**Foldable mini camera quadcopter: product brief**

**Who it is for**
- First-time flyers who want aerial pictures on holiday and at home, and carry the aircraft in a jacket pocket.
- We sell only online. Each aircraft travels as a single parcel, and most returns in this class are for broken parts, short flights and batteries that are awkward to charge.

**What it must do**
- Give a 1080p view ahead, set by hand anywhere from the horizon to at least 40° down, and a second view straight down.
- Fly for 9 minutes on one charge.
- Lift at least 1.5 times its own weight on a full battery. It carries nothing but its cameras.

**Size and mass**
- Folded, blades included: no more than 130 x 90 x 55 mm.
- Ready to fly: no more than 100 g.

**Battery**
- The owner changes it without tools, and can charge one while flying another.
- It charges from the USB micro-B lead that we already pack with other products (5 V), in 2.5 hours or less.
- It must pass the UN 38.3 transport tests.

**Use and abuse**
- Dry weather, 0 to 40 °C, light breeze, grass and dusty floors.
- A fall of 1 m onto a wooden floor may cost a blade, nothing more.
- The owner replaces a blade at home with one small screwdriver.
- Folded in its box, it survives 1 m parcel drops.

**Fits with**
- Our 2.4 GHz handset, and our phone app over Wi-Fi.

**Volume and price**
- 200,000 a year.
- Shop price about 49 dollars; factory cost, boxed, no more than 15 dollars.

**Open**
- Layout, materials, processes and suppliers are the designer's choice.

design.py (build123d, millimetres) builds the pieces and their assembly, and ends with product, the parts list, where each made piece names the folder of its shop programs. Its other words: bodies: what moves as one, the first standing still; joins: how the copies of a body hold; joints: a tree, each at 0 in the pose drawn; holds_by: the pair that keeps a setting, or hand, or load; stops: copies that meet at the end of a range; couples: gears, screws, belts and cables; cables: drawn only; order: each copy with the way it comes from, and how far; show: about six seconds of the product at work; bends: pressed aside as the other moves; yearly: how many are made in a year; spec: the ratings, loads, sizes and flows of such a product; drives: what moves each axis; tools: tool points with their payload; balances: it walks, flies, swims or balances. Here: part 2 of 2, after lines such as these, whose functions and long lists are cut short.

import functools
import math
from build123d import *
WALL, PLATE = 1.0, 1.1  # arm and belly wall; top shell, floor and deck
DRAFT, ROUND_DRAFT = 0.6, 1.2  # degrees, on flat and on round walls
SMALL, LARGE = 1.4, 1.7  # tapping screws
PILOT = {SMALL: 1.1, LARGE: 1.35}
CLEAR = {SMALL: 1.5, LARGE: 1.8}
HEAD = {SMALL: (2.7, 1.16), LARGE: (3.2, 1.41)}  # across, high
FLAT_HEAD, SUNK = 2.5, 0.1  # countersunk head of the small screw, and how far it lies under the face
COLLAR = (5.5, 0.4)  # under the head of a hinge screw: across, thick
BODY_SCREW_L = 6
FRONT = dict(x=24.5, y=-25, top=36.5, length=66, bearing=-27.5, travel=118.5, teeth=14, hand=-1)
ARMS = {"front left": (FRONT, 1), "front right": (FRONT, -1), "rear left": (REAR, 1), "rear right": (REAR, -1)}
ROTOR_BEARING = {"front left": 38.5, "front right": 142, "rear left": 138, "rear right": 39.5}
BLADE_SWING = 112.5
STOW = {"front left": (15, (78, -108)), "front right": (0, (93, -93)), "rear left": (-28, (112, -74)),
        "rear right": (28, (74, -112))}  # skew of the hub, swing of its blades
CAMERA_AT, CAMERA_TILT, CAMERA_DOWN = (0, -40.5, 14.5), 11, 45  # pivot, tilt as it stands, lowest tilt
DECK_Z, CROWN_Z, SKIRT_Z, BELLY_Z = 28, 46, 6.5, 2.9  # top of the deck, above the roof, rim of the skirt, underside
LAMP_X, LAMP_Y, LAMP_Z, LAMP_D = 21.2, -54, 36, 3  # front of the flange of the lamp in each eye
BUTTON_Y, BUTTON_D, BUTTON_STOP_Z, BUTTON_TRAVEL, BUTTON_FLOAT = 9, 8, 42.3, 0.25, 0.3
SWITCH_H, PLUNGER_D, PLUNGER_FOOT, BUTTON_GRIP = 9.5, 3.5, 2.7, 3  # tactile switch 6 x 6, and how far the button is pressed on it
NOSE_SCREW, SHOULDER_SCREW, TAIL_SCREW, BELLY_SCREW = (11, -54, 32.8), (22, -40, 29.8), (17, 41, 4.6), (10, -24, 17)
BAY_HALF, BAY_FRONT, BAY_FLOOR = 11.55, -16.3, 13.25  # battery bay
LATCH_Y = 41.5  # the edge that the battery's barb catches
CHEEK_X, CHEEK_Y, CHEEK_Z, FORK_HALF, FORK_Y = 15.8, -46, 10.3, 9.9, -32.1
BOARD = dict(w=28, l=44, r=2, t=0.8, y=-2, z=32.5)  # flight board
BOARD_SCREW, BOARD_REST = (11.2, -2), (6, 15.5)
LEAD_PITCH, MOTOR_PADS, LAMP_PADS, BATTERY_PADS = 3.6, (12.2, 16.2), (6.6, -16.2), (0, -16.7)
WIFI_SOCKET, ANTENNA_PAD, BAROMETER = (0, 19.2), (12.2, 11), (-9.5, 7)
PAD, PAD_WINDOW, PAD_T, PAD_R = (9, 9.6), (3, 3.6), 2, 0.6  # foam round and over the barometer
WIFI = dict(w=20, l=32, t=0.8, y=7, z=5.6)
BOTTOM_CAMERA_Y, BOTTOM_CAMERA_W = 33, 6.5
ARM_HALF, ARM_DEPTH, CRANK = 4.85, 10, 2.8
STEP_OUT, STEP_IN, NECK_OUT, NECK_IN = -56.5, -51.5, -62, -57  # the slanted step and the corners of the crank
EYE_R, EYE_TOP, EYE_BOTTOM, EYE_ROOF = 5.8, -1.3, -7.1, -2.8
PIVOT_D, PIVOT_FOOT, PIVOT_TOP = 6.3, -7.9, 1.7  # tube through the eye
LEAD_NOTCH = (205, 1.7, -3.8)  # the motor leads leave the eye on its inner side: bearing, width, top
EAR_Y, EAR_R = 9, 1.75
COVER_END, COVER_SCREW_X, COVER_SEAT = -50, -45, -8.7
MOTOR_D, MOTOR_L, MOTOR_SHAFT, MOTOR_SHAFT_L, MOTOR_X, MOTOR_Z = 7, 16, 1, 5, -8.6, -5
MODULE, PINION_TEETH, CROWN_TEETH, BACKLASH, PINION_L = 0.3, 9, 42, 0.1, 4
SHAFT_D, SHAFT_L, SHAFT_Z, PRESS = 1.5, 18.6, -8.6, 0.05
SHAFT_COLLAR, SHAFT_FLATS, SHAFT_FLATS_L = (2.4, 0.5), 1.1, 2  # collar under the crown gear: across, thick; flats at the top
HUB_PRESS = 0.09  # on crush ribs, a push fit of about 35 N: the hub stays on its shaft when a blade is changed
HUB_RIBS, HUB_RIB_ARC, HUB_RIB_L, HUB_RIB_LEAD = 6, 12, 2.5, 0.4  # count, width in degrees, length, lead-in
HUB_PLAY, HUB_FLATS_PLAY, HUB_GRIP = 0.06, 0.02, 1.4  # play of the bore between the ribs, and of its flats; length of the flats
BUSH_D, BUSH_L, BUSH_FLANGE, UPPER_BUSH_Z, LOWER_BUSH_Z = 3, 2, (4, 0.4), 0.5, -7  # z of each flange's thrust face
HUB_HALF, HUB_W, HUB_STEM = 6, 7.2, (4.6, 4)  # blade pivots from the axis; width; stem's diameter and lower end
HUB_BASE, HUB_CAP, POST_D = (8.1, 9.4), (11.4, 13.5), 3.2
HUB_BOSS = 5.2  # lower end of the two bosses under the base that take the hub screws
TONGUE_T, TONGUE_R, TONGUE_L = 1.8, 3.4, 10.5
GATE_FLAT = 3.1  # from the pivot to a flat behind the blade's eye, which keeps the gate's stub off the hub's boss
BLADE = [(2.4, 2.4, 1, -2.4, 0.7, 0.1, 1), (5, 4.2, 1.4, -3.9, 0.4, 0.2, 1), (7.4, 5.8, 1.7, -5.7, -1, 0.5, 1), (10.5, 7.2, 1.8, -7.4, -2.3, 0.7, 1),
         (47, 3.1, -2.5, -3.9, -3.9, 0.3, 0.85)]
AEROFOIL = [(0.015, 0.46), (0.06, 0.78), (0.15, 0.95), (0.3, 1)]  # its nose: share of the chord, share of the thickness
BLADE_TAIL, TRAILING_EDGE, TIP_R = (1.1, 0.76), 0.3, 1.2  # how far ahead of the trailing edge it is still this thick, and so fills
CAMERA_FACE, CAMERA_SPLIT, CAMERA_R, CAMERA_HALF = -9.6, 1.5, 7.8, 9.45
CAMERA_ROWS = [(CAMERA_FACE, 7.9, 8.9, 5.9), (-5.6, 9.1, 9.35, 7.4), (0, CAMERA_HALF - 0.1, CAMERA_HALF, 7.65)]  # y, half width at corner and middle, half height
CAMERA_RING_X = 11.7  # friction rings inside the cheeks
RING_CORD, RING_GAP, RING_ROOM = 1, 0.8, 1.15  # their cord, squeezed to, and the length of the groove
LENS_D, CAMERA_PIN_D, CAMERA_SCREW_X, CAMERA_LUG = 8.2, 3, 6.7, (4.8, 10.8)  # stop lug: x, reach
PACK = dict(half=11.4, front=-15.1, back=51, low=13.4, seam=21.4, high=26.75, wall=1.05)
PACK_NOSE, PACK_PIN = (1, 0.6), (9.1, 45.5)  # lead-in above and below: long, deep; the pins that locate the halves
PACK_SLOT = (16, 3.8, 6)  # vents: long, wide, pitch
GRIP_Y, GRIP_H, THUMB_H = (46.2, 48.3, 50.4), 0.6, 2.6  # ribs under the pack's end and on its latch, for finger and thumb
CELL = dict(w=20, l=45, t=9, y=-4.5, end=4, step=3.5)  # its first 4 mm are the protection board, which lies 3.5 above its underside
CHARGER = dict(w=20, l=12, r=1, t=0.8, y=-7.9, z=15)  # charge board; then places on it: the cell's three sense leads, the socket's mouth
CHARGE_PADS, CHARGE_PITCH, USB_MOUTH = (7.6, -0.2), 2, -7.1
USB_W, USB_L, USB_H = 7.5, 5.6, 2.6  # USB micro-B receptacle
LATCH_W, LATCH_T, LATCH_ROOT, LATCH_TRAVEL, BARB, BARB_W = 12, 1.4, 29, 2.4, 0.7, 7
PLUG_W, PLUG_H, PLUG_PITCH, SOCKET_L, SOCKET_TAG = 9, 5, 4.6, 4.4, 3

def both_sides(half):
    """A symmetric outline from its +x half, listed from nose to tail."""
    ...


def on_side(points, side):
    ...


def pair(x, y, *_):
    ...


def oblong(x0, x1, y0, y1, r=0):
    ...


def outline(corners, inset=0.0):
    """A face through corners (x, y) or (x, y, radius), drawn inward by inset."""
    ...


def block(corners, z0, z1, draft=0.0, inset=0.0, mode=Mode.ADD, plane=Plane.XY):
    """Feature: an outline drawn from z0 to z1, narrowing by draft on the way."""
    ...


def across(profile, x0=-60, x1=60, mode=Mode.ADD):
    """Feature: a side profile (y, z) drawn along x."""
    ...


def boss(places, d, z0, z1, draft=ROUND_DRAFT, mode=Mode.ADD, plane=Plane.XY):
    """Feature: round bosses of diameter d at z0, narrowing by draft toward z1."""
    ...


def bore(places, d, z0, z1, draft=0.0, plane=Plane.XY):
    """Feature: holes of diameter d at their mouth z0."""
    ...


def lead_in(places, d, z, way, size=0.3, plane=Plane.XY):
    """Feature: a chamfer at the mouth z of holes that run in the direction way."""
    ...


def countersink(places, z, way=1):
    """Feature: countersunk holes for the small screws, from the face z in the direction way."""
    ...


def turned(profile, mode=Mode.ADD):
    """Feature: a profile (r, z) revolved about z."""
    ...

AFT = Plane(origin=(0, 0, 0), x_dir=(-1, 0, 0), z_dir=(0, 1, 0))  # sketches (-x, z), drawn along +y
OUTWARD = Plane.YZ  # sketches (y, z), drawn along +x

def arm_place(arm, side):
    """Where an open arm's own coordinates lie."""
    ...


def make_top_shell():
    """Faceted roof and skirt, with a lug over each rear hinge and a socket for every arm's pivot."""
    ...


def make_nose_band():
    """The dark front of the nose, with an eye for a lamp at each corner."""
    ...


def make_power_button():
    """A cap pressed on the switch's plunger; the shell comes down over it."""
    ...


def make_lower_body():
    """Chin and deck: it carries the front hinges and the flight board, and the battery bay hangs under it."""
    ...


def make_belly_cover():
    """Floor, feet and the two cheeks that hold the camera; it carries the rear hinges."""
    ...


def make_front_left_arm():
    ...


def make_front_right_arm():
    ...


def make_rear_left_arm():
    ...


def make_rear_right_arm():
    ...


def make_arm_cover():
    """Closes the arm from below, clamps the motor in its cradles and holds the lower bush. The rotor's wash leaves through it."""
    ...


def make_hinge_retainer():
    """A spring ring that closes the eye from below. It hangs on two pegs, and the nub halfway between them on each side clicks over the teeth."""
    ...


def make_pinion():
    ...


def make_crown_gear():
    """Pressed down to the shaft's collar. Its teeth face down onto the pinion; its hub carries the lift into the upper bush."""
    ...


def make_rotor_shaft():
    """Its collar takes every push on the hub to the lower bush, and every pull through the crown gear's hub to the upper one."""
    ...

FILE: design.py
def make_hub_base():
    """Pushed on the shaft until the floor of its bore meets the shaft's end: ribs hold it, flats drive it. Its middle boss stops the folding blades; the two below take the screws."""
    (low, high), (d, foot), pivots, floor = HUB_BASE, HUB_STEM, pair(HUB_HALF, 0), SHAFT_Z + SHAFT_L
    with BuildPart() as base:
        with BuildSketch(Plane.XY.offset(low)):
            SlotCenterToCenter(2 * HUB_HALF, HUB_W - 0.2)
        extrude(amount=high - low)
        boss([(0, 0)], d, low, foot)
        boss(pivots, POST_D, low, HUB_BOSS)
        boss([(0, 0)], d - 0.2, high, HUB_CAP[0])
        lead_in([(0, 0)], SHAFT_D + HUB_PLAY, foot, 1)
        with BuildPart(mode=Mode.SUBTRACT):  # bore
            flat = (SHAFT_FLATS + HUB_FLATS_PLAY) / 2
            bore_side = [(flat + 0.3, foot), (flat + 0.3, floor - HUB_GRIP - 0.4), (flat, floor - HUB_GRIP), (flat, floor)]
            boss([(0, 0)], SHAFT_D + HUB_PLAY, foot, floor, 0)
            block(both_sides(bore_side), -1, 1, mode=Mode.INTERSECT, plane=AFT)
        crest, root, start = (SHAFT_D - HUB_PRESS) / 2, SHAFT_D / 2 + HUB_PLAY, floor - HUB_RIB_L
        section = outline([(root, start - HUB_RIB_LEAD), (root, floor), (crest, floor), (crest, start)])
        rib = revolve(Plane.XZ * section, Axis.Z, HUB_RIB_ARC, mode=Mode.PRIVATE)
        with PolarLocations(0, HUB_RIBS, -HUB_RIB_ARC / 2):
            add(rib)
        bore(pivots, POST_D + 0.1, high, high - 0.3)  # seats for the cap's posts
        bore(pivots, PILOT[SMALL], high, HUB_BOSS, ROUND_DRAFT)
    return base.part


def make_hub_cap():
    (low, high), pivots, foot = HUB_CAP, pair(HUB_HALF, 0), HUB_BASE[1] - 0.3
    with BuildPart() as cap:
        with BuildSketch(Plane.XY.offset(low)):
            SlotCenterToCenter(2 * HUB_HALF, HUB_W)
        extrude(amount=high - low, taper=1)
        fillet(cap.edges().group_by(Axis.Z)[-1], 0.4)
        boss(pivots, POST_D, low, foot)  # the blades turn on these
        chamfer(cap.edges().group_by(Axis.Z)[0], 0.2)
        bore(pivots, CLEAR[SMALL], foot, high)
        countersink(pivots, high, -1)
    return cap.part


def blade_rows(count=19):
    """The blade's rows at even steps, on straight lines between the given ones."""
    rows = []
    for k in range(count):
        x = BLADE[0][0] + (BLADE[-1][0] - BLADE[0][0]) * k / (count - 1)
        a, b = next((a, b) for a, b in zip(BLADE, BLADE[1:]) if x <= b[0] + 1e-6)
        rows.append([u + (v - u) * (x - a[0]) / (b[0] - a[0]) for u, v in zip(a, b)])
    return rows


def on_camber(row, share, lift=0.0):
    """A point of a row's camber line, by its share of the chord from the leading edge."""
    x, y0, z0, y1, z1, camber, _ = row
    return (x, y0 + (y1 - y0) * share, z0 + (z1 - z0) * share + 4 * camber * share * (1 - share) + lift)


@functools.cache
def under_blade(reach=14):
    """All that lies below the blade's middle surface."""
    sections = []
    for row in blade_rows():
        lead, middle, trail = (on_camber(row, share) for share in (-0.03, 0.5, 1.03))
        around = [trail, (row[0], -reach, trail[2]), (row[0], -reach, -reach), (row[0], reach, -reach), (row[0], reach, lead[2]), lead]
        sections.append(Face(Wire([Edge.make_three_point_arc(lead, middle, trail), *[Edge.make_line(a, b) for a, b in zip(around, around[1:])]])))
    with BuildPart() as under:
        loft(sections)
    return under.part


def aerofoil(row):
    """A cambered section with a round nose, which thins to a narrow land at the trailing edge."""
    (run, knee), (thickest, _) = BLADE_TAIL, AEROFOIL[-1]
    tail = 1 - run / (row[1] - row[3])
    halves = [(share, row[6] * thick / 2) for share, thick in AEROFOIL]
    halves += [((thickest + tail) / 2, (3 * row[6] + knee) / 8), (tail, knee / 2), (1, TRAILING_EDGE / 2)]
    stations = [*halves[::-1], (0, 0), *[(share, -half) for share, half in halves]]
    points = [on_camber(row, *station) for station in stations]
    steps = [math.sqrt(share) for share, _ in AEROFOIL] + [0.76, 0.93, 1]
    around = [*[-step for step in steps[::-1]], 0, *steps]
    return Face(Wire([Edge.make_spline(points, parameters=around), Edge.make_line(points[-1], points[0])]))


@functools.cache
def blade():
    """The blade of a rotor that turns anticlockwise seen from above."""
    tip, lead, _, trail, *_ = BLADE[-1]
    with BuildPart() as part:
        block([(1.5, -TONGUE_R + 0.5), (7.5, -2.7, 5), (TONGUE_L + 1, 0, 1), (7.5, 2.7, 5), (1.5, TONGUE_R - 0.5)], TONGUE_T, -2)
        add(under_blade(), mode=Mode.SUBTRACT)
        block(oblong(-5, BLADE[0][0], -5, 5), -3, 3, mode=Mode.SUBTRACT)
        boss([(0, 0)], 2 * TONGUE_R + 0.4, 0, TONGUE_T)
        loft([aerofoil(row) for row in blade_rows()])
        block([(-5, trail - 20), (tip - 0.1, trail, TIP_R), (tip - 0.1, lead, TIP_R), (-5, lead + 20)], -6, 6, mode=Mode.INTERSECT)
        block(oblong(-5, -GATE_FLAT, -5, 5), -1, 3, mode=Mode.SUBTRACT)
        bore([(0, 0)], POST_D + 0.2, -1, 3)
    return part.part


def make_blade_ccw():
    return blade()


def make_blade_cw():
    return mirror(blade(), Plane.XZ)


def camera_section(row, wall=0.0):
    _, corner, middle, high = row
    return outline(both_sides([(corner, -high, 1.2), (middle, 0, 12), (corner, high, 1.2)]), wall)


def make_camera_front():
    """Framed face, lens seat and the two pivot pins."""
    (face, mid, back), screws = CAMERA_ROWS, pair(CAMERA_SCREW_X, 0)
    with BuildPart() as front:
        loft([AFT.offset(y) * camera_section(row) for y, row in ((face[0], face), (mid[0], mid), (back[0], back), (CAMERA_SPLIT, back))], ruled=True)
        extrude(AFT.offset(CAMERA_FACE) * camera_section(face, 1), amount=0.3, dir=(0, 1, 0), mode=Mode.SUBTRACT)
        with BuildPart(mode=Mode.SUBTRACT) as room:
            loft([AFT.offset(y) * camera_section(row, PLATE) for y, row in ((face[0] + 1.4, face), (mid[0] + 0.2, mid), (CAMERA_SPLIT, back))], ruled=True)
            boss(screws, 3.4, CAMERA_SPLIT, CAMERA_FACE, -ROUND_DRAFT, Mode.SUBTRACT, AFT)
            boss([(0, 0)], LENS_D + 2.1, -5.6, CAMERA_FACE, -ROUND_DRAFT, Mode.SUBTRACT, AFT)
        bore([(0, 0)], LENS_D, CAMERA_FACE, 0, plane=AFT)
        bore(screws, PILOT[SMALL], CAMERA_SPLIT, -6, plane=AFT)
        lead_in(screws, PILOT[SMALL], CAMERA_SPLIT, -1, 0.2, AFT)
        for side in (1, -1):
            boss([(0, 0)], CAMERA_PIN_D, side * (CAMERA_HALF - 0.6), side * (CAMERA_RING_X + 1), 0, plane=OUTWARD)
        chamfer(front.edges().group_by(Axis.X)[0] + front.edges().group_by(Axis.X)[-1], 0.3)
    return front.part


def make_camera_back():
    screws, (lug_x, reach) = pair(CAMERA_SCREW_X, 0), CAMERA_LUG
    with BuildPart() as back:
        boss([(0, 0)], 2 * CAMERA_R, -12, 12, 0, plane=OUTWARD)
        block(oblong(-CAMERA_HALF + 0.1, CAMERA_HALF - 0.1, -9, 9), CAMERA_SPLIT, 9, draft=DRAFT, mode=Mode.INTERSECT, plane=AFT)
        with BuildPart(mode=Mode.SUBTRACT) as room:
            boss([(0, 0)], 2 * (CAMERA_R - PLATE), -12, 12, 0, plane=OUTWARD)
            block(oblong(-CAMERA_HALF + 1.2, CAMERA_HALF - 1.2, -9, 9), CAMERA_SPLIT, 9, draft=DRAFT, mode=Mode.INTERSECT, plane=AFT)
            boss(screws, HEAD[SMALL][0] + 2.4, CAMERA_SPLIT, 9, -ROUND_DRAFT, Mode.SUBTRACT, AFT)
        for side in (1, -1):  # tilt stops
            block(oblong(side * lug_x - 0.6, side * lug_x + 0.6, -1, 1), reach, CAMERA_R - 0.6, draft=-DRAFT, plane=AFT)
        bore(screws, HEAD[SMALL][0] + 0.15, CAMERA_SPLIT + 1, 12, -ROUND_DRAFT, AFT)
        bore(screws, CLEAR[SMALL], CAMERA_SPLIT, CAMERA_SPLIT + 1, plane=AFT)
        block(oblong(-3.2, 3.2, -0.7, 0.7), 5, 9, mode=Mode.SUBTRACT, plane=AFT)  # for the ribbon
    return back.part


def pack_plan():
    return both_sides([(PACK["half"], PACK["front"], 1.3), (PACK["half"], PACK["back"], 4)])


def pack_half(z, first_slot, slots):
    """Feature: half of the battery's case, from the seam to z, with its lead-in, its slots and the socket's notch."""
    way, case = math.copysign(1, z - PACK["seam"]), pack_plan()
    block(case, PACK["seam"], z, draft=DRAFT)
    run, drop = PACK_NOSE
    across([(PACK["front"] - run, z - 2 * way * drop), (PACK["front"] + 2 * run, z + way * drop), (PACK["front"] - run, z + way * drop)], mode=Mode.SUBTRACT)
    block(case, PACK["seam"], z - way * PACK["wall"], draft=DRAFT, inset=PACK["wall"], mode=Mode.SUBTRACT)
    block(oblong(-PLUG_W / 2, PLUG_W / 2, PACK["front"] - 1, PACK["front"] + 2), PACK["seam"], PACK["seam"] + way * PLUG_H / 2, mode=Mode.SUBTRACT)
    long, wide, pitch = PACK_SLOT
    for y in (first_slot + k * pitch for k in range(slots)):
        block(oblong(-long / 2, long / 2, y, y + wide, wide / 2 - 0.05), z, z - way * PACK["wall"], mode=Mode.SUBTRACT)


def usb_notch():
    """Under the blade socket, for a USB micro-B receptacle: the pack is charged outside the aircraft."""
    with BuildPart() as notch:
        block(oblong(-USB_W / 2 - 0.4, USB_W / 2 + 0.4, PACK["front"] - 1, PACK["front"] + 2), CHARGER["z"] + CHARGER["t"] - 0.3, PACK["seam"], draft=-DRAFT)
    return notch.part


def make_battery_tray():
    floor, inner, behind = PACK["low"] + PACK["wall"], PACK["half"] - PACK["wall"], CHARGER["y"] + CHARGER["l"] / 2 + 0.1
    with BuildPart() as tray:
        pack_half(PACK["low"], CELL["y"] + 7, 6)
        add(usb_notch(), mode=Mode.SUBTRACT)
        for side in (1, -1):  # the charge board lies on two ledges, and a rib keeps it off the cell
            block(on_side(oblong(inner - 1.1, inner + 0.3, PACK["front"] + 0.9, behind + 0.5), side), floor - 0.2, CHARGER["z"])
        block(oblong(-inner - 0.3, inner + 0.3, behind, behind + 0.95), floor - 0.2, floor + CELL["step"] - 0.4)
        boss(pair(*PACK_PIN), 3.8, PACK["seam"], PACK["low"] + 0.5, -DRAFT)
        bore(pair(*PACK_PIN), 1.6, PACK["seam"], floor + 2.5, DRAFT)
        # this stops the latch 0.9 above a new cell, which may swell by a tenth
        block(oblong(-LATCH_W / 2 - 0.9, LATCH_W / 2 + 0.9, PACK["back"] - PACK["wall"], PACK["back"]), PACK["seam"], PACK["high"] - LATCH_T - LATCH_TRAVEL)
        for y in GRIP_Y:
            block(oblong(-LATCH_W / 2 - 1, LATCH_W / 2 + 1, y - 0.5, y + 0.5, 0.3), PACK["low"], PACK["low"] - GRIP_H)
    return tray.part


def make_battery_lid():
    """Upper half of the pack, with the spring latch that catches on the deck; 3.5 N on its ribs free it."""
    top, under, inner = PACK["high"], PACK["high"] - PACK["wall"], PACK["half"] - PACK["wall"]
    rib, barb = PACK["front"] + SOCKET_L + 0.05, DECK_Z - PLATE + BARB
    with BuildPart() as lid:
        pack_half(top, CHARGER["y"] - 1, 5)  # the charge lamp shines through the first slot
        for side in (1, -1):  # two ribs back the socket; their legs enter the tray and hold the charge board down
            for x0, x1, low in ((PLUG_W / 2 - 1, inner + 0.3, PACK["seam"]), (PLUG_W / 2 - 1, inner - 0.2, PACK["seam"] - 2),
                                (inner - 1.3, inner - 0.2, CHARGER["z"] + CHARGER["t"])):
                block(on_side(oblong(x0, x1, rib, rib + 1.15), side), under + 0.3, low, draft=DRAFT)
        boss(pair(*PACK_PIN), 3.8, PACK["seam"], under + 0.3, -ROUND_DRAFT)
        boss(pair(*PACK_PIN), 1.5, PACK["seam"], PACK["seam"] - 1.5)
        block(oblong(-LATCH_W / 2 - 1, LATCH_W / 2 + 1, LATCH_ROOT, PACK["back"] + 1), top + 1, PACK["seam"], draft=-DRAFT, inset=0.05, mode=Mode.SUBTRACT)
        thick = [(LATCH_ROOT - 6, under), (LATCH_ROOT - 4, top - LATCH_T), (LATCH_ROOT, top - LATCH_T), (LATCH_ROOT, under)]
        across(thick, -inner - 0.3, inner + 0.3)
        block(oblong(-LATCH_W / 2, LATCH_W / 2, LATCH_ROOT - 1, PACK["back"]), top - LATCH_T, top)
        across([(LATCH_Y - 3.2, top), (LATCH_Y - 0.1, top), (LATCH_Y - 0.1, barb), (LATCH_Y - 0.7, barb)], -BARB_W / 2, BARB_W / 2)
        for y in GRIP_Y:
            block(oblong(0.2 - LATCH_W / 2, LATCH_W / 2 - 0.2, y - 0.55, y + 0.55, 0.3), top, top + THUMB_H, draft=ROUND_DRAFT)
    return lid.part


def make_charge_board():
    with BuildPart() as board:
        with BuildSketch():
            RectangleRounded(CHARGER["w"], CHARGER["l"], CHARGER["r"])
        extrude(amount=CHARGER["t"])
    return board.part


def board_place(x, y, lift=0.0):
    return (x, BOARD["y"] + y, BOARD["z"] + BOARD["t"] + lift)


def charger_place(x, y, lift=0.0):
    return (x, CHARGER["y"] + y, CHARGER["z"] + CHARGER["t"] + lift)


def make_flight_board():
    with BuildPart() as board:
        with BuildSketch():
            RectangleRounded(BOARD["w"], BOARD["l"], BOARD["r"])
            with Locations(*pair(BOARD_SCREW[0], BOARD_SCREW[1] - BOARD["y"])):
                Circle(0.8, mode=Mode.SUBTRACT)
        extrude(amount=BOARD["t"])
    return board.part


def make_barometer_pad():
    """A frame of open-cell foam on tape. The sensor stands free in its window and breathes through its walls."""
    with BuildPart() as pad:
        with BuildSketch():
            RectangleRounded(*PAD, PAD_R)
            RectangleRounded(*PAD_WINDOW, PAD_R, mode=Mode.SUBTRACT)
        extrude(amount=PAD_T)
    return pad.part


def make_barometer_cap():
    """Shuts light and draught out of the pad's window, 1 mm above the sensor's port."""
    with BuildPart() as cap:
        with BuildSketch():
            RectangleRounded(*PAD, PAD_R)
        extrude(amount=PAD_T)
    return cap.part




def make_screw(d, length):
    across_head, high = HEAD[d]
    with BuildPart() as screw:
        turned([(0, -length), (0.15, -length), (d / 2, 0.8 * d - length), (d / 2, 0), (across_head / 2, 0), (across_head / 2, 0.58 * high),
                (0.35 * across_head, high), (0, high)])
        for w, l in ((0.25 * d, d), (d, 0.25 * d)):
            block(oblong(-w / 2, w / 2, -l / 2, l / 2), high, 0.4 * high, mode=Mode.SUBTRACT)
    return screw.part


def make_flat_screw(length):
    """Origin on top of the head."""
    r, cone = SMALL / 2, (FLAT_HEAD - SMALL) / 2
    with BuildPart() as screw:
        turned([(0, -length), (0.15, -length), (r, 0.8 * SMALL - length), (r, -cone), (FLAT_HEAD / 2, 0), (0, 0)])
        for w, l in ((0.35, SMALL), (SMALL, 0.35)):
            block(oblong(-w / 2, w / 2, -l / 2, l / 2), 0, -0.4, mode=Mode.SUBTRACT)
    return screw.part


def make_collar_screw():
    with BuildPart() as screw:
        add(make_screw(LARGE, BODY_SCREW_L))
        boss([(0, 0)], COLLAR[0], 0, COLLAR[1])
    return screw.part


def make_motor_can():
    with BuildPart() as can:
        boss([(0, 0)], MOTOR_D, 0, -MOTOR_L, 0)
        fillet(can.edges().group_by(Axis.Z)[-1], 0.4)
        boss([(0, 0)], 2.5, 0, 0.5)
        bore([(0, 0)], MOTOR_D - 1, -MOTOR_L, 0.4 - MOTOR_L)
        bore([(0, 0)], MOTOR_SHAFT + 0.06, 0.5, 2 - MOTOR_L)
    return can.part


def make_motor_shaft():
    with BuildPart() as shaft:
        boss([(0, 0)], MOTOR_SHAFT, MOTOR_SHAFT_L, 3 - MOTOR_L, 0)
        chamfer(shaft.edges().group_by(Axis.Z)[-1], 0.1)
    return shaft.part


def make_bush():
    (flange, thick), r = BUSH_FLANGE, SHAFT_D / 2 + 0.015
    with BuildPart() as bush:
        turned([(r + 0.1, 0), (flange / 2, 0), (flange / 2, thick), (BUSH_D / 2, thick), (BUSH_D / 2, BUSH_L - 0.15), (BUSH_D / 2 - 0.15, BUSH_L), (r, BUSH_L),
                (r, 0.1)])
    return bush.part


def make_friction_ring(d):
    with BuildPart() as ring:
        Torus((d + RING_CORD) / 2, RING_CORD / 2)
    return ring.part


def make_lamp():
    with BuildPart() as lamp:
        turned([(0, 0), (1.9, 0), (1.9, 1), (LAMP_D / 2, 1), (LAMP_D / 2, 5.16, 1.45), (0, 5.16)])
        for x in (-1.27, 1.27):
            block(oblong(x - 0.25, x + 0.25, -0.25, 0.25), 0, -4)
    return lamp.part


def make_front_camera():
    with BuildPart() as module:  # lens barrel, sensor case and ribbon tail
        turned([(0, 0), (LENS_D / 2 - 0.05, 0), (LENS_D / 2 - 0.05, 3.6), (3.2, 3.8), (2.6, 3.3), (1.9, 3.3), (1.2, 3.7, 2), (0, 3.8)])
        block(oblong(-4.25, 4.25, -4.25, 4.25, 0.5), 0, -3.8)
        block(oblong(-2.8, 2.8, -0.3, 0.3), -3.8, -5)
    return module.part


def make_bottom_camera():
    half = BOTTOM_CAMERA_W / 2
    with BuildPart() as module:
        block(oblong(-half, half, -half, half, 0.4), 0, 3.6)
        boss([(0, 0)], 4, 0, -0.9)
        bore([(0, 0)], 1.8, -0.9, -0.6)
    return module.part


def make_wifi_board():
    w, l, t = WIFI["w"] / 2, WIFI["l"] / 2, WIFI["t"]
    with BuildPart() as module:
        block(oblong(-w, w, -l, l, 1), 0, t)
        block(oblong(-7.5, 1.5, -6, 3), t, t + 1)  # video processor
        block(oblong(-7.5, -1.5, 5, 10), t, t + 1.4)  # radio
        block(oblong(1, 6, 5, 9), t, t + 1.5)  # flash memory
        for y in (-l + 2, l - 2):  # ribbon sockets
            block(oblong(-4.5, 4.5, y - 1.8, y + 1.8), t, t + 1.6)
        block(oblong(3.5, 9.5, -9, -4.5), t, t + 3)  # socket for supply and commands
    return module.part


def make_battery_cell():
    with BuildPart() as cell:
        block(oblong(-CELL["w"] / 2, CELL["w"] / 2, 0, CELL["t"], 1.5), CELL["end"], CELL["l"], plane=AFT)
        block(oblong(-CELL["w"] / 2 + 1, CELL["w"] / 2 - 1, CELL["step"], CELL["t"] - 0.6, 1), 0, CELL["end"], plane=AFT)  # protection board under tape
    return cell.part


def make_battery_plug():
    """It hangs on its pins under the flight board. Origin on the bay's front wall, which its two lips straddle; the wider blade is plus, which keys it."""
    w, h, pins = PLUG_W / 2 - 0.02, PLUG_H / 2, BOARD["y"] + BATTERY_PADS[1] - BAY_FRONT
    with BuildPart() as plug:
        block(oblong(-w, w, pins - 1.2, 0.8), 0.1 - h, BOARD["z"] - PACK["seam"])
        for y0, y1 in ((pins - 1.2, -1.2), (0.05, 0.8)):
            block(oblong(-w, w, y0, y1), -h - 2.5, 0.1 - h)
        for side, high in ((1, 1.5), (-1, 1.1)):
            block(oblong(side * PLUG_PITCH / 2 - 0.3, side * PLUG_PITCH / 2 + 0.3, 0.8, 4.6), -high, high)
    return plug.part


def make_battery_socket():
    """Origin on the pack's front face."""
    w, h = PLUG_W / 2, PLUG_H / 2
    with BuildPart() as socket:
        block(oblong(-w + 0.02, w - 0.02, 0, 1.1), -h + 0.02, h - 0.02)
        block(oblong(-w - 0.8, w + 0.8, 1.1, SOCKET_L), -h, h)
        for side, high in ((1, 1.5), (-1, 1.1)):
            x = side * PLUG_PITCH / 2
            block(oblong(x - 0.3, x + 0.3, 0, 3.8), -high - 0.1, high + 0.1, mode=Mode.SUBTRACT)
            block(oblong(x - 0.8, x + 0.8, SOCKET_L, SOCKET_L + SOCKET_TAG), -0.2, 0.2)  # solder tag
    return socket.part


def make_charge_socket():
    """USB micro-B receptacle; origin at its mouth, on the board."""
    shell = both_sides([(USB_W / 2 - 0.9, 0), (USB_W / 2, 1), (USB_W / 2, USB_H, 0.5)])
    with BuildPart() as socket:
        block(shell, 0, USB_L, plane=AFT)
        block(shell, 0, 3.8, inset=0.3, mode=Mode.SUBTRACT, plane=AFT)
        block(oblong(-2.5, 2.5, 1.4, 2), 0.8, 3.8, plane=AFT)
    return socket.part


def make_switch_body():
    with BuildPart() as body:
        block(oblong(-3, 3, -3, 3), 0, 3.5)
        bore([(0, 0)], PLUNGER_D + 0.2, 3.5, PLUNGER_FOOT - BUTTON_TRAVEL)
        for y in (-2.25, 2.25):
            block(oblong(-4.5, 4.5, y - 0.35, y + 0.35), 0, 0.3)
    return body.part


def make_switch_plunger():
    with BuildPart() as plunger:
        boss([(0, 0)], PLUNGER_D, PLUNGER_FOOT, SWITCH_H, 0)
        chamfer(plunger.edges().group_by(Axis.Z)[-1], 0.15)
    return plunger.part


def hand(name):
    """1 if the arm is as drawn, -1 if it is the mirrored one."""
    return ARMS[name][0]["hand"] * ARMS[name][1]


def spin(name):
    """1 for a rotor that turns anticlockwise seen from above."""
    return hand(name)


def on_arm(name, at=(0, 0, 0), turn=(0, 0, 0)):
    return arm_place(*ARMS[name]) * Location(at, turn)


def on_hinge(name, z, turn=0):
    return on_arm(name, (-ARMS[name][0]["length"], -hand(name) * CRANK, z), (0, 0, turn))


def on_rotor(name, at=(0, 0, 0), turn=(0, 0, 0)):
    return Location(on_arm(name).position, (0, 0, ROTOR_BEARING[name])) * Location(at, turn)


def blade_places(name):
    return [on_rotor(name, (s * HUB_HALF, 0, HUB_BASE[1] + 0.1), (0, 0, 90 - 90 * s)) for s in (1, -1)]


def motor_place(name, along=0.0):
    return on_arm(name, (MOTOR_X + along, 0, MOTOR_Z), (0, 90, 0))


UP = (180, 0, 0)  # a screw that is driven from below
CAMERA = Location(CAMERA_AT, (CAMERA_TILT, 0, 0))
SWITCH = Location((0, BUTTON_Y, BOARD["z"] + BOARD["t"]))
CCW, CW = [n for n in ARMS if spin(n) > 0], [n for n in ARMS if spin(n) < 0]

if __name__ == "__main__":
    cover, retainer, camera_ring = make_arm_cover(), make_hinge_retainer(), make_friction_ring(CAMERA_PIN_D)
    can, motor_shaft, pinion = make_motor_can(), make_motor_shaft(), make_pinion()
    crown, shaft, bush, hub_base, hub_cap, lamp = make_crown_gear(), make_rotor_shaft(), make_bush(), make_hub_base(), make_hub_cap(), make_lamp()
    blade_ccw, blade_cw = make_blade_ccw(), make_blade_cw()
    screw_5, body_screw = make_screw(SMALL, 5), make_screw(LARGE, BODY_SCREW_L)
    flat_8, hinge_screw = make_flat_screw(8), make_collar_screw()
    assembly = Compound(children=[
        Location() * make_belly_cover(),  # Belly cover-1
        Location() * make_lower_body(),  # Lower body-1
        Location() * make_top_shell(),  # Top shell-1
        Location() * make_nose_band(),  # Nose band-1
        Location((0, BUTTON_Y, 0)) * make_power_button(),  # Power button-1
        on_arm("front left") * make_front_left_arm(),  # Front left arm-1
        on_arm("front right") * make_front_right_arm(),  # Front right arm-1
        on_arm("rear left") * make_rear_left_arm(),  # Rear left arm-1
        on_arm("rear right") * make_rear_right_arm(),  # Rear right arm-1
        *[on_arm(n) * cover for n in ARMS],  # Arm cover
        *[on_hinge(n, EYE_BOTTOM) * retainer for n in ARMS],  # Hinge retainer
        *[on_hinge(n, PIVOT_TOP + 0.02) * hinge_screw for n in ARMS],  # Hinge screw
        *[motor_place(n) * can for n in ARMS],  # Motor can
        *[motor_place(n) * motor_shaft for n in ARMS],  # Motor shaft
        *[motor_place(n, MOTOR_SHAFT_L - PINION_L) * Location((0, 0, 0), (0, 0, 180)) * pinion for n in ARMS],  # Pinion
        *[on_arm(n) * crown for n in ARMS],  # Crown gear
        *[on_rotor(n, (0, 0, SHAFT_Z)) * shaft for n in ARMS],  # Rotor shaft
        *[on_arm(n, (0, 0, z), turn) * bush for n in ARMS for z, turn in ((UPPER_BUSH_Z, (0, 0, 0)), (LOWER_BUSH_Z, UP))],  # Bush
        *[on_rotor(n) * hub_base for n in ARMS],  # Hub base
        *[on_rotor(n) * hub_cap for n in ARMS],  # Hub cap
        *[place * blade_ccw for n in CCW for place in blade_places(n)],  # Blade CCW
        *[place * blade_cw for n in CW for place in blade_places(n)],  # Blade CW
        *[on_rotor(n, (s * HUB_HALF, 0, HUB_CAP[1] - SUNK)) * flat_8 for n in ARMS for s in (1, -1)],  # Hub screw
        *[on_arm(n, (0, s * EAR_Y, SUNK - ARM_DEPTH), UP) * flat_8 for n in ARMS for s in (1, -1)],  # Pod screw
        *[on_arm(n, (COVER_SCREW_X, 0, COVER_SEAT), UP) * screw_5 for n in ARMS],  # Cover screw
        *[Location((*p, screw[2]), UP) * body_screw for screw in (BELLY_SCREW, NOSE_SCREW, SHOULDER_SCREW, TAIL_SCREW) for p in pair(*screw)],  # Body screw
        CAMERA * make_camera_front(),  # Camera front-1
        CAMERA * make_camera_back(),  # Camera back-1
        *[CAMERA * Location((x, 0, 0), (0, 90, 0)) * camera_ring for x, _ in pair(CAMERA_RING_X, 0)],  # Camera ring
        CAMERA * Location((0, -5.6, 0), (90, 0, 0)) * make_front_camera(),  # Front camera-1
        *[CAMERA * Location((x, CAMERA_SPLIT + 1, 0), (-90, 0, 0)) * screw_5 for x, _ in pair(CAMERA_SCREW_X, 0)],  # Camera screw
        Location((0, BOTTOM_CAMERA_Y, BELLY_Z + PLATE)) * make_bottom_camera(),  # Bottom camera-1
        Location((0, WIFI["y"], WIFI["z"])) * make_wifi_board(),  # WiFi board-1
        Location((0, BOARD["y"], BOARD["z"])) * make_flight_board(),  # Flight board-1
        *[Location((*p, BOARD["z"] + BOARD["t"])) * screw_5 for p in pair(*BOARD_SCREW)],  # Board screw
        Location(board_place(*BAROMETER)) * make_barometer_pad(),  # Barometer pad-1
        Location(board_place(*BAROMETER, PAD_T)) * make_barometer_cap(),  # Barometer cap-1
        SWITCH * make_switch_body(),  # Switch body-1
        SWITCH * make_switch_plunger(),  # Switch plunger-1
        *[Location((x, LAMP_Y + 1, z), (90, 0, 0)) * lamp for x, z in pair(LAMP_X, LAMP_Z)],  # Lamp
        Location((0, BAY_FRONT, PACK["seam"])) * make_battery_plug(),  # Battery plug-1
        Location() * make_battery_tray(),  # Battery tray-1
        Location() * make_battery_lid(),  # Battery lid-1
        Location((0, CELL["y"], PACK["low"] + PACK["wall"])) * make_battery_cell(),  # Battery cell-1
        Location((0, PACK["front"], PACK["seam"])) * make_battery_socket(),  # Battery socket-1
        Location((0, CHARGER["y"], CHARGER["z"])) * make_charge_board(),  # Charge board-1
        Location(charger_place(0, USB_MOUTH)) * make_charge_socket(),  # Charge socket-1
    ])

GREY, BLACK = "#c9cacc plastic", "#161616 plastic"
MOTOR = "coreless motor 7 x 16, shaft 1, 3.7 V, 55000 rpm"
SWITCH_NAME = "tactile switch 6 x 6 x 9.5, surface mount, 1.6 N"
RATIO = CROWN_TEETH / PINION_TEETH


def made(name, material="ABS", finish=GREY, **more):
    return {name: {"folder": name.lower().replace(" ", "_"), "material": material, "finish": finish, **more}}


def flat_screw(length):
    thread = {"male": True, "d": SMALL, "pitch": -0.5, "from": [0, 0, -0.6], "to": [0, 0, -length]}
    return {"bought": f"countersunk screw for plastics {SMALL} x {length}, cross recess", "material": "steel", "finish": "zinc steel",
            "grams": round(0.012 * length + 0.01, 2), "threads": [thread]}


def collar_screw():
    thread = {"male": True, "d": LARGE, "pitch": -0.75, "from": [0, 0, 0], "to": [0, 0, -BODY_SCREW_L]}
    return {"bought": f"pan head screw for plastics {LARGE} x {BODY_SCREW_L} with a {COLLAR[0]} mm collar, cross recess", "material": "steel", "finish": "zinc steel",
            "grams": 0.21, "threads": [thread]}


def spot(place, x=0.0, y=0.0, z=0.0):
    return [round(v, 3) for v in (place * Location((x, y, z))).position]


def way(place, x, y, z):
    return [round(b - a, 4) for a, b in zip(spot(place), spot(place, x, y, z))]


def copies(name):
    """The copies that belong to one arm."""
    k, blades = list(ARMS).index(name) + 1, ("Blade CCW", CCW) if name in CCW else ("Blade CW", CW)
    one = {piece: f"{piece}-{k}" for piece in ("Arm cover", "Hinge retainer", "Motor can", "Motor shaft", "Pinion", "Crown gear",
                                               "Rotor shaft", "Hub base", "Hub cap", "Cover screw")}
    two = {piece: [f"{piece}-{2 * k - 1}", f"{piece}-{2 * k}"] for piece in ("Bush", "Hub screw", "Pod screw")}
    return {"Arm": f"{name.capitalize()} arm-1", "Blade": [f"{blades[0]}-{2 * blades[1].index(name) + j}" for j in (1, 2)], **one, **two}


def stowed(name):
    """Rotor and blades as they lie on a folded arm: the hub across it, the tips together over its root."""
    arm, side = ARMS[name]
    bearing = arm["bearing"] if side > 0 else 180 - arm["bearing"]
    skew, (first, second) = STOW[name]
    turn = (bearing + 90 + skew - ROTOR_BEARING[name] + 180) % 360 - 180
    return {f"{name} rotor": round(turn, 1), f"{name} blade 1": first, f"{name} blade 2": second}

def arm_parts(name):
    """Bodies, joins, joints, stops, gearing, drive and order of assembly of one arm."""
    c, (arm, side), up, down = copies(name), ARMS[name], [0, 0, 1], [0, 0, -1]
    fold, rotor, motor, outward = f"{name} arm", f"{name} rotor", f"{name} motor", way(on_arm(name), 1, 0, 0)
    travel, floor = side * arm["travel"], "Lower body-1" if arm is FRONT else "Belly cover-1"
    bodies = {fold: [c["Arm"], c["Arm cover"], c["Hinge retainer"], c["Motor can"], c["Cover screw"], *c["Bush"], *c["Pod screw"]],
              rotor: [c["Rotor shaft"], c["Crown gear"], c["Hub base"], c["Hub cap"], *c["Hub screw"]], motor: [c["Motor shaft"], c["Pinion"]],
              **{f"{name} blade {j + 1}": [copy] for j, copy in enumerate(c["Blade"])}}
    joins = [[c["Bush"][0], c["Arm"], "press"], [c["Bush"][1], c["Arm cover"], "press"], [c["Pinion"], c["Motor shaft"], "press"],
             [c["Crown gear"], c["Rotor shaft"], "press"], [c["Hub base"], c["Rotor shaft"], "press"], [c["Motor can"], c["Arm"], "press"],
             [c["Hinge retainer"], c["Arm"], "press"]]
    joints = [{"name": fold, "type": "hinge", "on": "frame", "moves": fold, "at": spot(on_hinge(name, EYE_TOP)), "axis": up, "range": sorted([0, travel]),
               "after": stowed(name), "holds_by": [c["Hinge retainer"], floor]},
              {"name": rotor, "type": "hinge", "on": fold, "moves": rotor, "at": spot(on_arm(name)), "axis": up},
              {"name": motor, "type": "hinge", "on": fold, "moves": motor, "at": spot(motor_place(name)), "axis": outward},
              *[{"name": f"{name} blade {j + 1}", "type": "hinge", "on": rotor, "moves": f"{name} blade {j + 1}", "at": spot(place), "axis": up,
                 "range": [-BLADE_SWING, BLADE_SWING]} for j, place in enumerate(blade_places(name))]]
    order = [{"group": f"{name} motor", "steps": [{"put": [c["Motor can"], c["Motor shaft"]]}, {"put": [c["Pinion"]], "from": outward, "travel": 6}]},
             {"group": f"{name} gear", "steps": [{"put": [c["Rotor shaft"]]}, {"put": [c["Crown gear"]], "from": up, "travel": 18}]},
             {"group": f"{name} cover", "steps": [{"put": [c["Arm cover"]]}, {"put": [c["Bush"][1]], "from": up, "travel": 6}]},
             {"group": f"{name} rotor", "steps": [{"put": [c["Hub cap"]]}, {"put": c["Blade"], "from": down, "travel": 10},
                                                  {"put": [c["Hub base"]], "from": down, "travel": 10},
                                                  {"put": c["Hub screw"], "from": up, "travel": 12}]},
             {"group": f"{name} arm", "steps": [{"put": [c["Arm"]]}, {"put": [c["Bush"][0]], "from": down, "travel": 16},
                                                {"put": [f"@{name} gear"], "from": down, "travel": 24},
                                                {"put": [f"@{name} motor"], "from": down, "travel": 12}, {"put": [f"@{name} cover"], "from": down, "travel": 10},
                                                {"put": [*c["Pod screw"], c["Cover screw"]], "from": down, "travel": 12},
                                                {"put": [c["Hinge retainer"]], "from": down, "travel": 8}]}]
    return dict(bodies=bodies, joins=joins, joints=joints, order=order,
                stops=[{"joint": fold, "at": at, "between": [c["Arm"], "Top shell-1"]} for at in (0, travel)]
                + [{"joint": f"{name} blade {j + 1}", "at": at, "between": [copy, c["Hub base"]]}
                   for j, copy in enumerate(c["Blade"]) for at in (-BLADE_SWING, BLADE_SWING)],
                bends=[[c["Hinge retainer"], floor]],
                couples=[{"follows": motor, "drive": rotor, "ratio": RATIO, "between": [c["Pinion"], c["Crown gear"]]}],
                # Hover takes 2.4 mN m at 6400 rpm; the motor gives 2.7 at 1.2 A, and 5 at 2.1 A while it speeds up. A full cell lifts 1.75 times the weight.
                drives=[{"joint": rotor, "by": [c["Motor can"], c["Motor shaft"]], "rated": 0.0027, "peak": 0.005, "speed": 8500 * 6, "brake": False}])


def of_arms(key):
    return [item for name in ARMS for item in arm_parts(name)[key]]


def put(names, direction, travel):
    return {"put": names, "from": direction, "travel": travel}


def lead(d, finish, *points):
    return {"d": d, "finish": finish, "through": [list(p) for p in points]}


def fixed(at, direction):
    return ("frame", list(at), list(direction))


def motor_leads(name):
    """Two leads from the motor, past the cover's boss, round the pivot and out of the eye's notch, then in a loop of slack for the fold to the board's corner.
    The plus lead, red or white, goes to the outer hole, which is VBAT."""
    (arm, side), place, body, flip, leads = ARMS[name], on_arm(name), f"{name} arm", hand(name), []
    aft, notch = math.copysign(1, arm["y"]), LEAD_NOTCH[0]
    for s, colour in zip((1, -1), ("white", "black") if spin(name) > 0 else ("red", "blue")):
        z = MOTOR_Z + 0.2 + 0.35 * s
        points = [(body, spot(place, x, flip * y, z), way(place, -1, 0, 0))
                  for x, y in ((MOTOR_X - MOTOR_L + 0.4, 1.4 * s), (COVER_SCREW_X, -2.6), (NECK_IN, -2.9))]
        for r, bearing, direction in ((4.6, 320, (-0.9, -1, 0)), (4, 270, (0, -1, 0)), (4.1, 235, (0.3, -1, 0)), (EYE_R + 0.2, notch, (1, -0.1, 0))):
            eye = on_hinge(name, z, flip * bearing)
            points.append((body, spot(eye, r), way(eye, direction[0], flip * direction[1], 0)))
        pad, level = board_place(side * MOTOR_PADS[0], aft * (MOTOR_PADS[1] + s * LEAD_PITCH / 2)), arm["top"] + z
        if arm is FRONT:
            slack = [((16.3, -22, level), (0, -1, 0)), ((14, -30, level + 1), (-1, 0, 0.4)), ((11.2, -26, pad[2] + 4 - 0.5 * s), (0, 1, 0.2))]
        else:
            slack = [((11.5, 26.5, level + 1), (-0.4, 1, 0)), ((8.5, 31, level + 2), (-1, 0, 0)), ((6, 26, level + 2.5), (0, -1, 0)),
                     ((11.5, 18 + 0.4 * s, 10.6), (1, -0.4, 0)), ((14.8, 17.5 + 0.4 * s, 16), (0, 0, 1)), ((15, 21.5 + 0.4 * s, DECK_Z + 4), (0, 0, 1)),
                     ((13, pad[1] + 3, pad[2] + 4.5 - 0.5 * s), (-0.3, -1, 0))]
        points += [fixed(*on_side(step, side)) for step in slack]
        leads.append(lead(0.6, f"{colour} plastic", *points, fixed((*pad[:2], pad[2] + 0.8), (0, 0, -1)), fixed(pad, (0, 0, -1))))
    return leads


def wiring():
    leads, top, wifi = [c for name in ARMS for c in motor_leads(name)], BOARD["z"] + BOARD["t"], WIFI["z"] + WIFI["t"]
    for side in (1, -1):
        for s, colour in ((1, "red"), (-1, "black")):
            pad = board_place(side * LAMP_PADS[0], LAMP_PADS[1] + s * LEAD_PITCH / 2)
            leads.append(lead(0.5, f"{colour} plastic", fixed((side * (LAMP_X + 1.27 * s), LAMP_Y + 5, LAMP_Z), (0, 1, 0)),
                              fixed((side * 16.5, -43.6 + 0.9 * s, LAMP_Z + 0.5), (-side, 0.3, 0)),
                              fixed((side * (LAMP_PADS[0] + 1), pad[1] - 7, top + 5 + 0.5 * s), (-0.2 * side, 1, 0)), fixed(pad, (0, 0, -1))))
        x, colour = side * PLUG_PITCH / 2, "red plastic" if side > 0 else "black plastic"
        leads.append(lead(1.5, colour, *[fixed((x, y, PACK["seam"] + 0.95), (0, -1, 0)) for y in (CELL["y"], PACK["front"] + SOCKET_L + 0.3)]))
    for k, colour in enumerate(("red", "white", "black")):  # the cell's plus, thermistor and minus, to the charge board
        pad = charger_place(CHARGE_PADS[0], CHARGE_PADS[1] + (1 - k) * CHARGE_PITCH)
        leads.append(lead(0.6, f"{colour} plastic", fixed((pad[0], CELL["y"], pad[2] + 3 + 1.4 * k), (0, -1, 0)), fixed(pad, (0, 0, -1))))
    for s, colour in ((-1, "red"), (0, "black"), (1, "yellow")):
        socket, y = board_place(WIFI_SOCKET[0] + s, WIFI_SOCKET[1] - 1.3, 2.9), WIFI["y"] - 6.75 + s
        leads.append(lead(0.6, f"{colour} plastic", fixed((9.5, y, wifi + 1.5), (1, 0, 0)), fixed((15.2, y, wifi + 7), (0, 0, 1)),
                          fixed((15.2, y + 1, top + 1), (0, 0, 1)),
                          fixed((11, y + 3, top + 6), (-1, 1, 0)), fixed((s + 3, socket[1] - 1.5 + 0.8 * s, top + 6.3), (-1, 0.6, 0)), fixed(socket, (0, 0, -1))))
    leads.append(lead(0.2, "#b86a1e plastic", ("camera", spot(CAMERA, y=-0.6), way(CAMERA, 0, 1, 0)),
                      ("camera", spot(CAMERA, y=CAMERA_R + 0.1), way(CAMERA, 0, 1, 0)),
                      fixed((0, FORK_Y + 3, 19), (0, 1, 0.3)), fixed((0, -23, 15), (0, 0.2, -1)), fixed((0, -17, wifi + 0.8), (0, 1, 0)),
                      fixed((0, WIFI["y"] - WIFI["l"] / 2 + 0.2, wifi + 0.8), (0, 1, 0))))
    leads.append(lead(0.2, "#b86a1e plastic", fixed((0, BOTTOM_CAMERA_Y - BOTTOM_CAMERA_W / 2, wifi + 0.8), (0, -1, 0)),
                      fixed((0, WIFI["y"] + WIFI["l"] / 2 - 0.2, wifi + 0.8), (0, -1, 0))))
    aerial = board_place(*ANTENNA_PAD)  # the two wire antennas are a quarter wave long
    leads.append(lead(0.6, "grey plastic", fixed(aerial, (0, 0, 1)), fixed((9.5, aerial[1] - 4, top + 7.5), (0, -1, 0)),
                      fixed((9.5, aerial[1] - 25, top + 8), (0, -1, 0))))
    leads.append(lead(0.6, "grey plastic", fixed((-8.7, WIFI["y"] + 11, wifi), (0, 0, 1)), fixed((-9, WIFI["y"] + 7, wifi + 4), (0, -1, 0)),
                      fixed((-9, WIFI["y"] - 18, wifi + 4), (0, -1, 0))))
    return leads


def show():
    folded = {f"{n} arm": side * arm["travel"] for n, (arm, side) in ARMS.items()}
    stow = {joint: value for n in ARMS for joint, value in stowed(n).items()}
    return [{"move": {"power button": BUTTON_TRAVEL}, "seconds": 0.2}, {"move": {"power button": 0}, "light": True, "seconds": 0.2},
            {"move": {f"{n} rotor": spin(n) * 720 for n in ARMS} | {"camera tilt": CAMERA_DOWN - CAMERA_TILT}, "seconds": 1.6, "steady": True},
            {"move": {j: v + 720 * spin(j[:-6]) if j.endswith("rotor") else v for j, v in stow.items()} | {"camera tilt": 0}, "seconds": 0.8},
            {"move": folded, "seconds": 1.2}, {"move": dict.fromkeys(folded, 0), "seconds": 1.2},
            {"move": {j: 1080 * spin(j[:-6]) if j.endswith("rotor") else 0 for j in stow}, "seconds": 0.8}]


product = {
    "name": "Folding camera quadcopter",
    "yearly": 200000,
    "balances": True,
    "pieces": {
        **made("Top shell"), **made("Lower body"), **made("Belly cover"), **made("Nose band", finish="#5e5f62 plastic"), **made("Power button"),
        **made("Front left arm"), **made("Front right arm"), **made("Rear left arm"), **made("Rear right arm"), **made("Arm cover"),
        **made("Hinge retainer", "acetal (POM)", "#3a3a3a plastic", flexible=True), **made("Crown gear", "PA6", "white plastic"),
        **made("Rotor shaft", "stainless steel 304", "steel"), **made("Hub base", finish=BLACK), **made("Hub cap", finish=BLACK),
        **made("Blade CCW", "PP", BLACK), **made("Blade CW", "PP", BLACK),
        **made("Camera front", finish="#a9aaac plastic"), **made("Camera back", finish="#a9aaac plastic"),
        **made("Battery tray"), **made("Battery lid"), **made("Flight board", "FR4", "green"), **made("Charge board", "FR4", "green"),
        **made("Barometer pad", "foam", "black foam"), **made("Barometer cap", "foam", "black foam"),
        "Motor can": {"bought": MOTOR, "material": "steel, nickel plated", "finish": "nickel", "grams": 2.7},
        "Motor shaft": {"bought": MOTOR, "material": "stainless steel", "finish": "steel", "grams": 0.15},
        "Pinion": {"bought": "acetal pinion, module 0.3, 9 teeth, 4 long, for a 1 mm motor shaft", "material": "acetal (POM)", "finish": "white plastic",
                   "grams": 0.03},
        "Bush": {"bought": "flanged sintered bush 1.5 x 3 x 2, flange 4 x 0.4", "material": "sintered bronze", "finish": "bronze", "grams": 0.08},
        "Camera ring": {"bought": "ORING 3x1"},
        "Hub screw": {**flat_screw(8), "finish": "blackened steel"}, "Hinge screw": collar_screw(), "Pod screw": flat_screw(8),
        "Cover screw": {"bought": "TAPPING 1.4x5"}, "Camera screw": {"bought": "TAPPING 1.4x5"},
        "Board screw": {"bought": "TAPPING 1.4x5"}, "Body screw": {"bought": "TAPPING 1.7x6"},
        "Lamp": {"bought": "LED 3", "finish": "#202226 plastic"},
        "Front camera": {"bought": "camera module 1080p, 8 mm lens, on a ribbon", "material": "glass and plastic", "finish": "#0b1410 plastic", "grams": 0.7},
        "Bottom camera": {"bought": "camera module VGA, 6.5 x 6.5, on a ribbon", "material": "glass and plastic", "finish": "black plastic", "grams": 0.25},
        "WiFi board": {"bought": "Wi-Fi video module for two cameras, 3.7 V 0.9 W, 32 x 20", "material": "FR4", "finish": "green", "grams": 2},
        "Switch body": {"bought": SWITCH_NAME, "material": "pa6", "finish": "black plastic", "grams": 0.25},
        "Switch plunger": {"bought": SWITCH_NAME, "material": "pom", "finish": "grey plastic", "grams": 0.09},
        "Battery cell": {"bought": "lithium polymer pouch cell 902045, 3.7 V, 600 mAh, 20 C, with protection board and thermistor",
                         "material": "cell in aluminium foil", "finish": "aluminium", "grams": 15.5},
        "Charge socket": {"bought": "USB micro-B receptacle, board mount, 5 V 1.8 A", "material": "tinned steel and LCP", "finish": "steel", "grams": 0.2},
        "Battery plug": {"bought": "keyed two-pole blade plug, right angle, board mount, 10 A", "material": "nylon and plated brass", "finish": "black plastic", "grams": 0.8},
        "Battery socket": {"bought": "keyed two-pole blade socket, 10 A", "material": "nylon and plated brass", "finish": "black plastic", "grams": 0.4},
    },
    "bodies": {"frame": ["Belly cover-1"], **{body: names for name in ARMS for body, names in arm_parts(name)["bodies"].items()},
               "camera": ["Camera front-1", "Camera back-1", "Front camera-1", "Camera screw-1", "Camera screw-2", "Camera ring-1", "Camera ring-2"],
               "button": ["Power button-1", "Switch plunger-1"]},
    "joins": [*of_arms("joins"), ["Front camera-1", "Camera front-1", "glue"], ["Bottom camera-1", "Belly cover-1", "glue"],
              ["WiFi board-1", "Belly cover-1", "glue"],
              ["Barometer pad-1", "Flight board-1", "glue"], ["Barometer cap-1", "Barometer pad-1", "glue"],
              ["Switch body-1", "Flight board-1", "solder"], ["Power button-1", "Switch plunger-1", "press"], ["Nose band-1", "Lower body-1", "press"],
              ["Lamp-1", "Nose band-1", "glue"], ["Lamp-2", "Nose band-1", "glue"],
              ["Battery plug-1", "Flight board-1", "solder"], ["Charge socket-1", "Charge board-1", "solder"], ["Battery cell-1", "Battery tray-1", "glue"],
              ["Battery lid-1", "Battery tray-1", "weld"], ["Battery lid-1", "Lower body-1", "snap"]],
    "joints": [*of_arms("joints"),
               {"name": "camera tilt", "type": "hinge", "on": "frame", "moves": "camera", "at": list(CAMERA_AT), "axis": [1, 0, 0],
                "range": [-CAMERA_TILT, CAMERA_DOWN - CAMERA_TILT],
                "holds_by": ["Camera ring-1", "Belly cover-1"]},
               {"name": "power button", "type": "slide", "on": "frame", "moves": "button", "at": [0, BUTTON_Y, BUTTON_STOP_Z], "axis": [0, 0, -1],
                "range": [0, BUTTON_TRAVEL],
                "holds_by": ["Switch plunger-1", "Switch body-1"]}],
    "stops": [*of_arms("stops"), {"joint": "camera tilt", "at": -CAMERA_TILT, "between": ["Camera back-1", "Belly cover-1"]},
              {"joint": "camera tilt", "at": CAMERA_DOWN - CAMERA_TILT, "between": ["Camera back-1", "Lower body-1"]},
              {"joint": "power button", "at": BUTTON_TRAVEL, "between": ["Switch plunger-1", "Switch body-1"]}],
    "bends": of_arms("bends"),
    "couples": of_arms("couples"),
    "drives": of_arms("drives"),
    "tools": [{"on": "Front camera-1", "at": spot(CAMERA, y=CAMERA_FACE), "payload_kg": 0}],
    # Rails: VBAT, 3.7 V from the cell through two 20 AWG leads and the blade plug on the board, 3.4 A in hover and 8.7 A at most;
    # 3.0 V, 60 mA, from regulator U1; VWIFI, 0.25 A from VBAT through Q6, which is open while the aircraft is off.
    # Charging: 5 V at the pack's USB micro-B socket; its charge board gives 0.3 A up to 4.2 V, two hours, and reads the thermistor, over three leads.
    # The cell's protection board cuts a short circuit, overcharge and deep discharge.
    # Motors: 0.8 A each in hover and 2.1 A at peak from VBAT, switched on the low side by Q1 to Q4, each on two 30 AWG leads through its arm's eye.
    # A blocked motor would draw 6 A: controller U2 ramps the starts, reads shunt R18 and cuts all four within 0.2 s of a stall.
    # Gyro U3, barometer U4 and receiver U5 with its wire antenna sit on the flight board, on 3.0 V. The two lamps take 5 mA each through Q5, on two leads each.
    # The Wi-Fi board takes VWIFI and sends commands over three leads in one plug; each camera hangs on it by a ribbon.
    # There are no brakes, encoders or fans. The power button SW1 and the handset's stop make U2 cut the gates of Q1 to Q4, which resistors then hold low.
    "cables": wiring(),
    "order": [
        *of_arms("order"),
        {"group": "camera", "steps": [{"put": ["Camera front-1"]},
                                      *[put(names, way(CAMERA, 0, 1, 0), 16) for names in (["Front camera-1"], ["Camera back-1"], ["Camera screw-1", "Camera screw-2"])],
                                      put(["Camera ring-1"], [1, 0, 0], 5), put(["Camera ring-2"], [-1, 0, 0], 5)]},
        {"group": "board", "steps": [{"put": ["Flight board-1"]}, put(["Switch body-1", "Switch plunger-1"], [0, 0, 1], 6), put(["Battery plug-1"], [0, 0, -1], 6),
                                     put(["Barometer pad-1", "Power button-1"], [0, 0, 1], 6), put(["Barometer cap-1"], [0, 0, 1], 6)]},
        {"group": "nose", "steps": [{"put": ["Nose band-1"]}, put(["Lamp-1", "Lamp-2"], [0, 1, 0], 10)]},
        {"group": "charger", "steps": [{"put": ["Charge board-1"]}, put(["Charge socket-1"], [0, 0, 1], 6)]},
        {"group": "pack", "steps": [{"put": ["Battery tray-1"]}, put(["@charger"], [0, 0, 1], 12), put(["Battery cell-1", "Battery socket-1"], [0, 0, 1], 12),
                                    put(["Battery lid-1"], [0, 0, 1], 14)]},
        {"put": ["Belly cover-1"]},
        put(["Bottom camera-1", "WiFi board-1"], [0, 0, 1], 30),
        put(["@camera"], [0, 0, 1], 30),
        put(["@rear left arm", "@rear right arm"], [0, 0, 1], 30),
        put(["Hinge screw-3", "Hinge screw-4"], [0, 0, 1], 12),
        put(["Lower body-1"], [0, 0, 1], 25),
        put(["Body screw-1", "Body screw-2"], [0, 0, -1], 25),
        put(["@front left arm", "@front right arm"], [0, 0, 1], 14),
        put(["Hinge screw-1", "Hinge screw-2"], [0, 0, 1], 12),
        put(["@board"], [0, 0, 1], 20),
        put(["Board screw-1", "Board screw-2"], [0, 0, 1], 12),
        put(["@nose"], [0, 0, 1], 14),
        put(["Top shell-1"], [0, 0, 1], 45),
        put([f"Body screw-{k}" for k in range(3, 9)], [0, 0, -1], 12),
        put([f"@{name} rotor" for name in ARMS], [0, 0, 1], 12),
        put(["@pack"], [0, 1, 0], 68),
    ],
    "show": show(),
    "spec": {"grams": 90, "volts": 3.7, "watts": 12, "run_hours": 0.15},
}
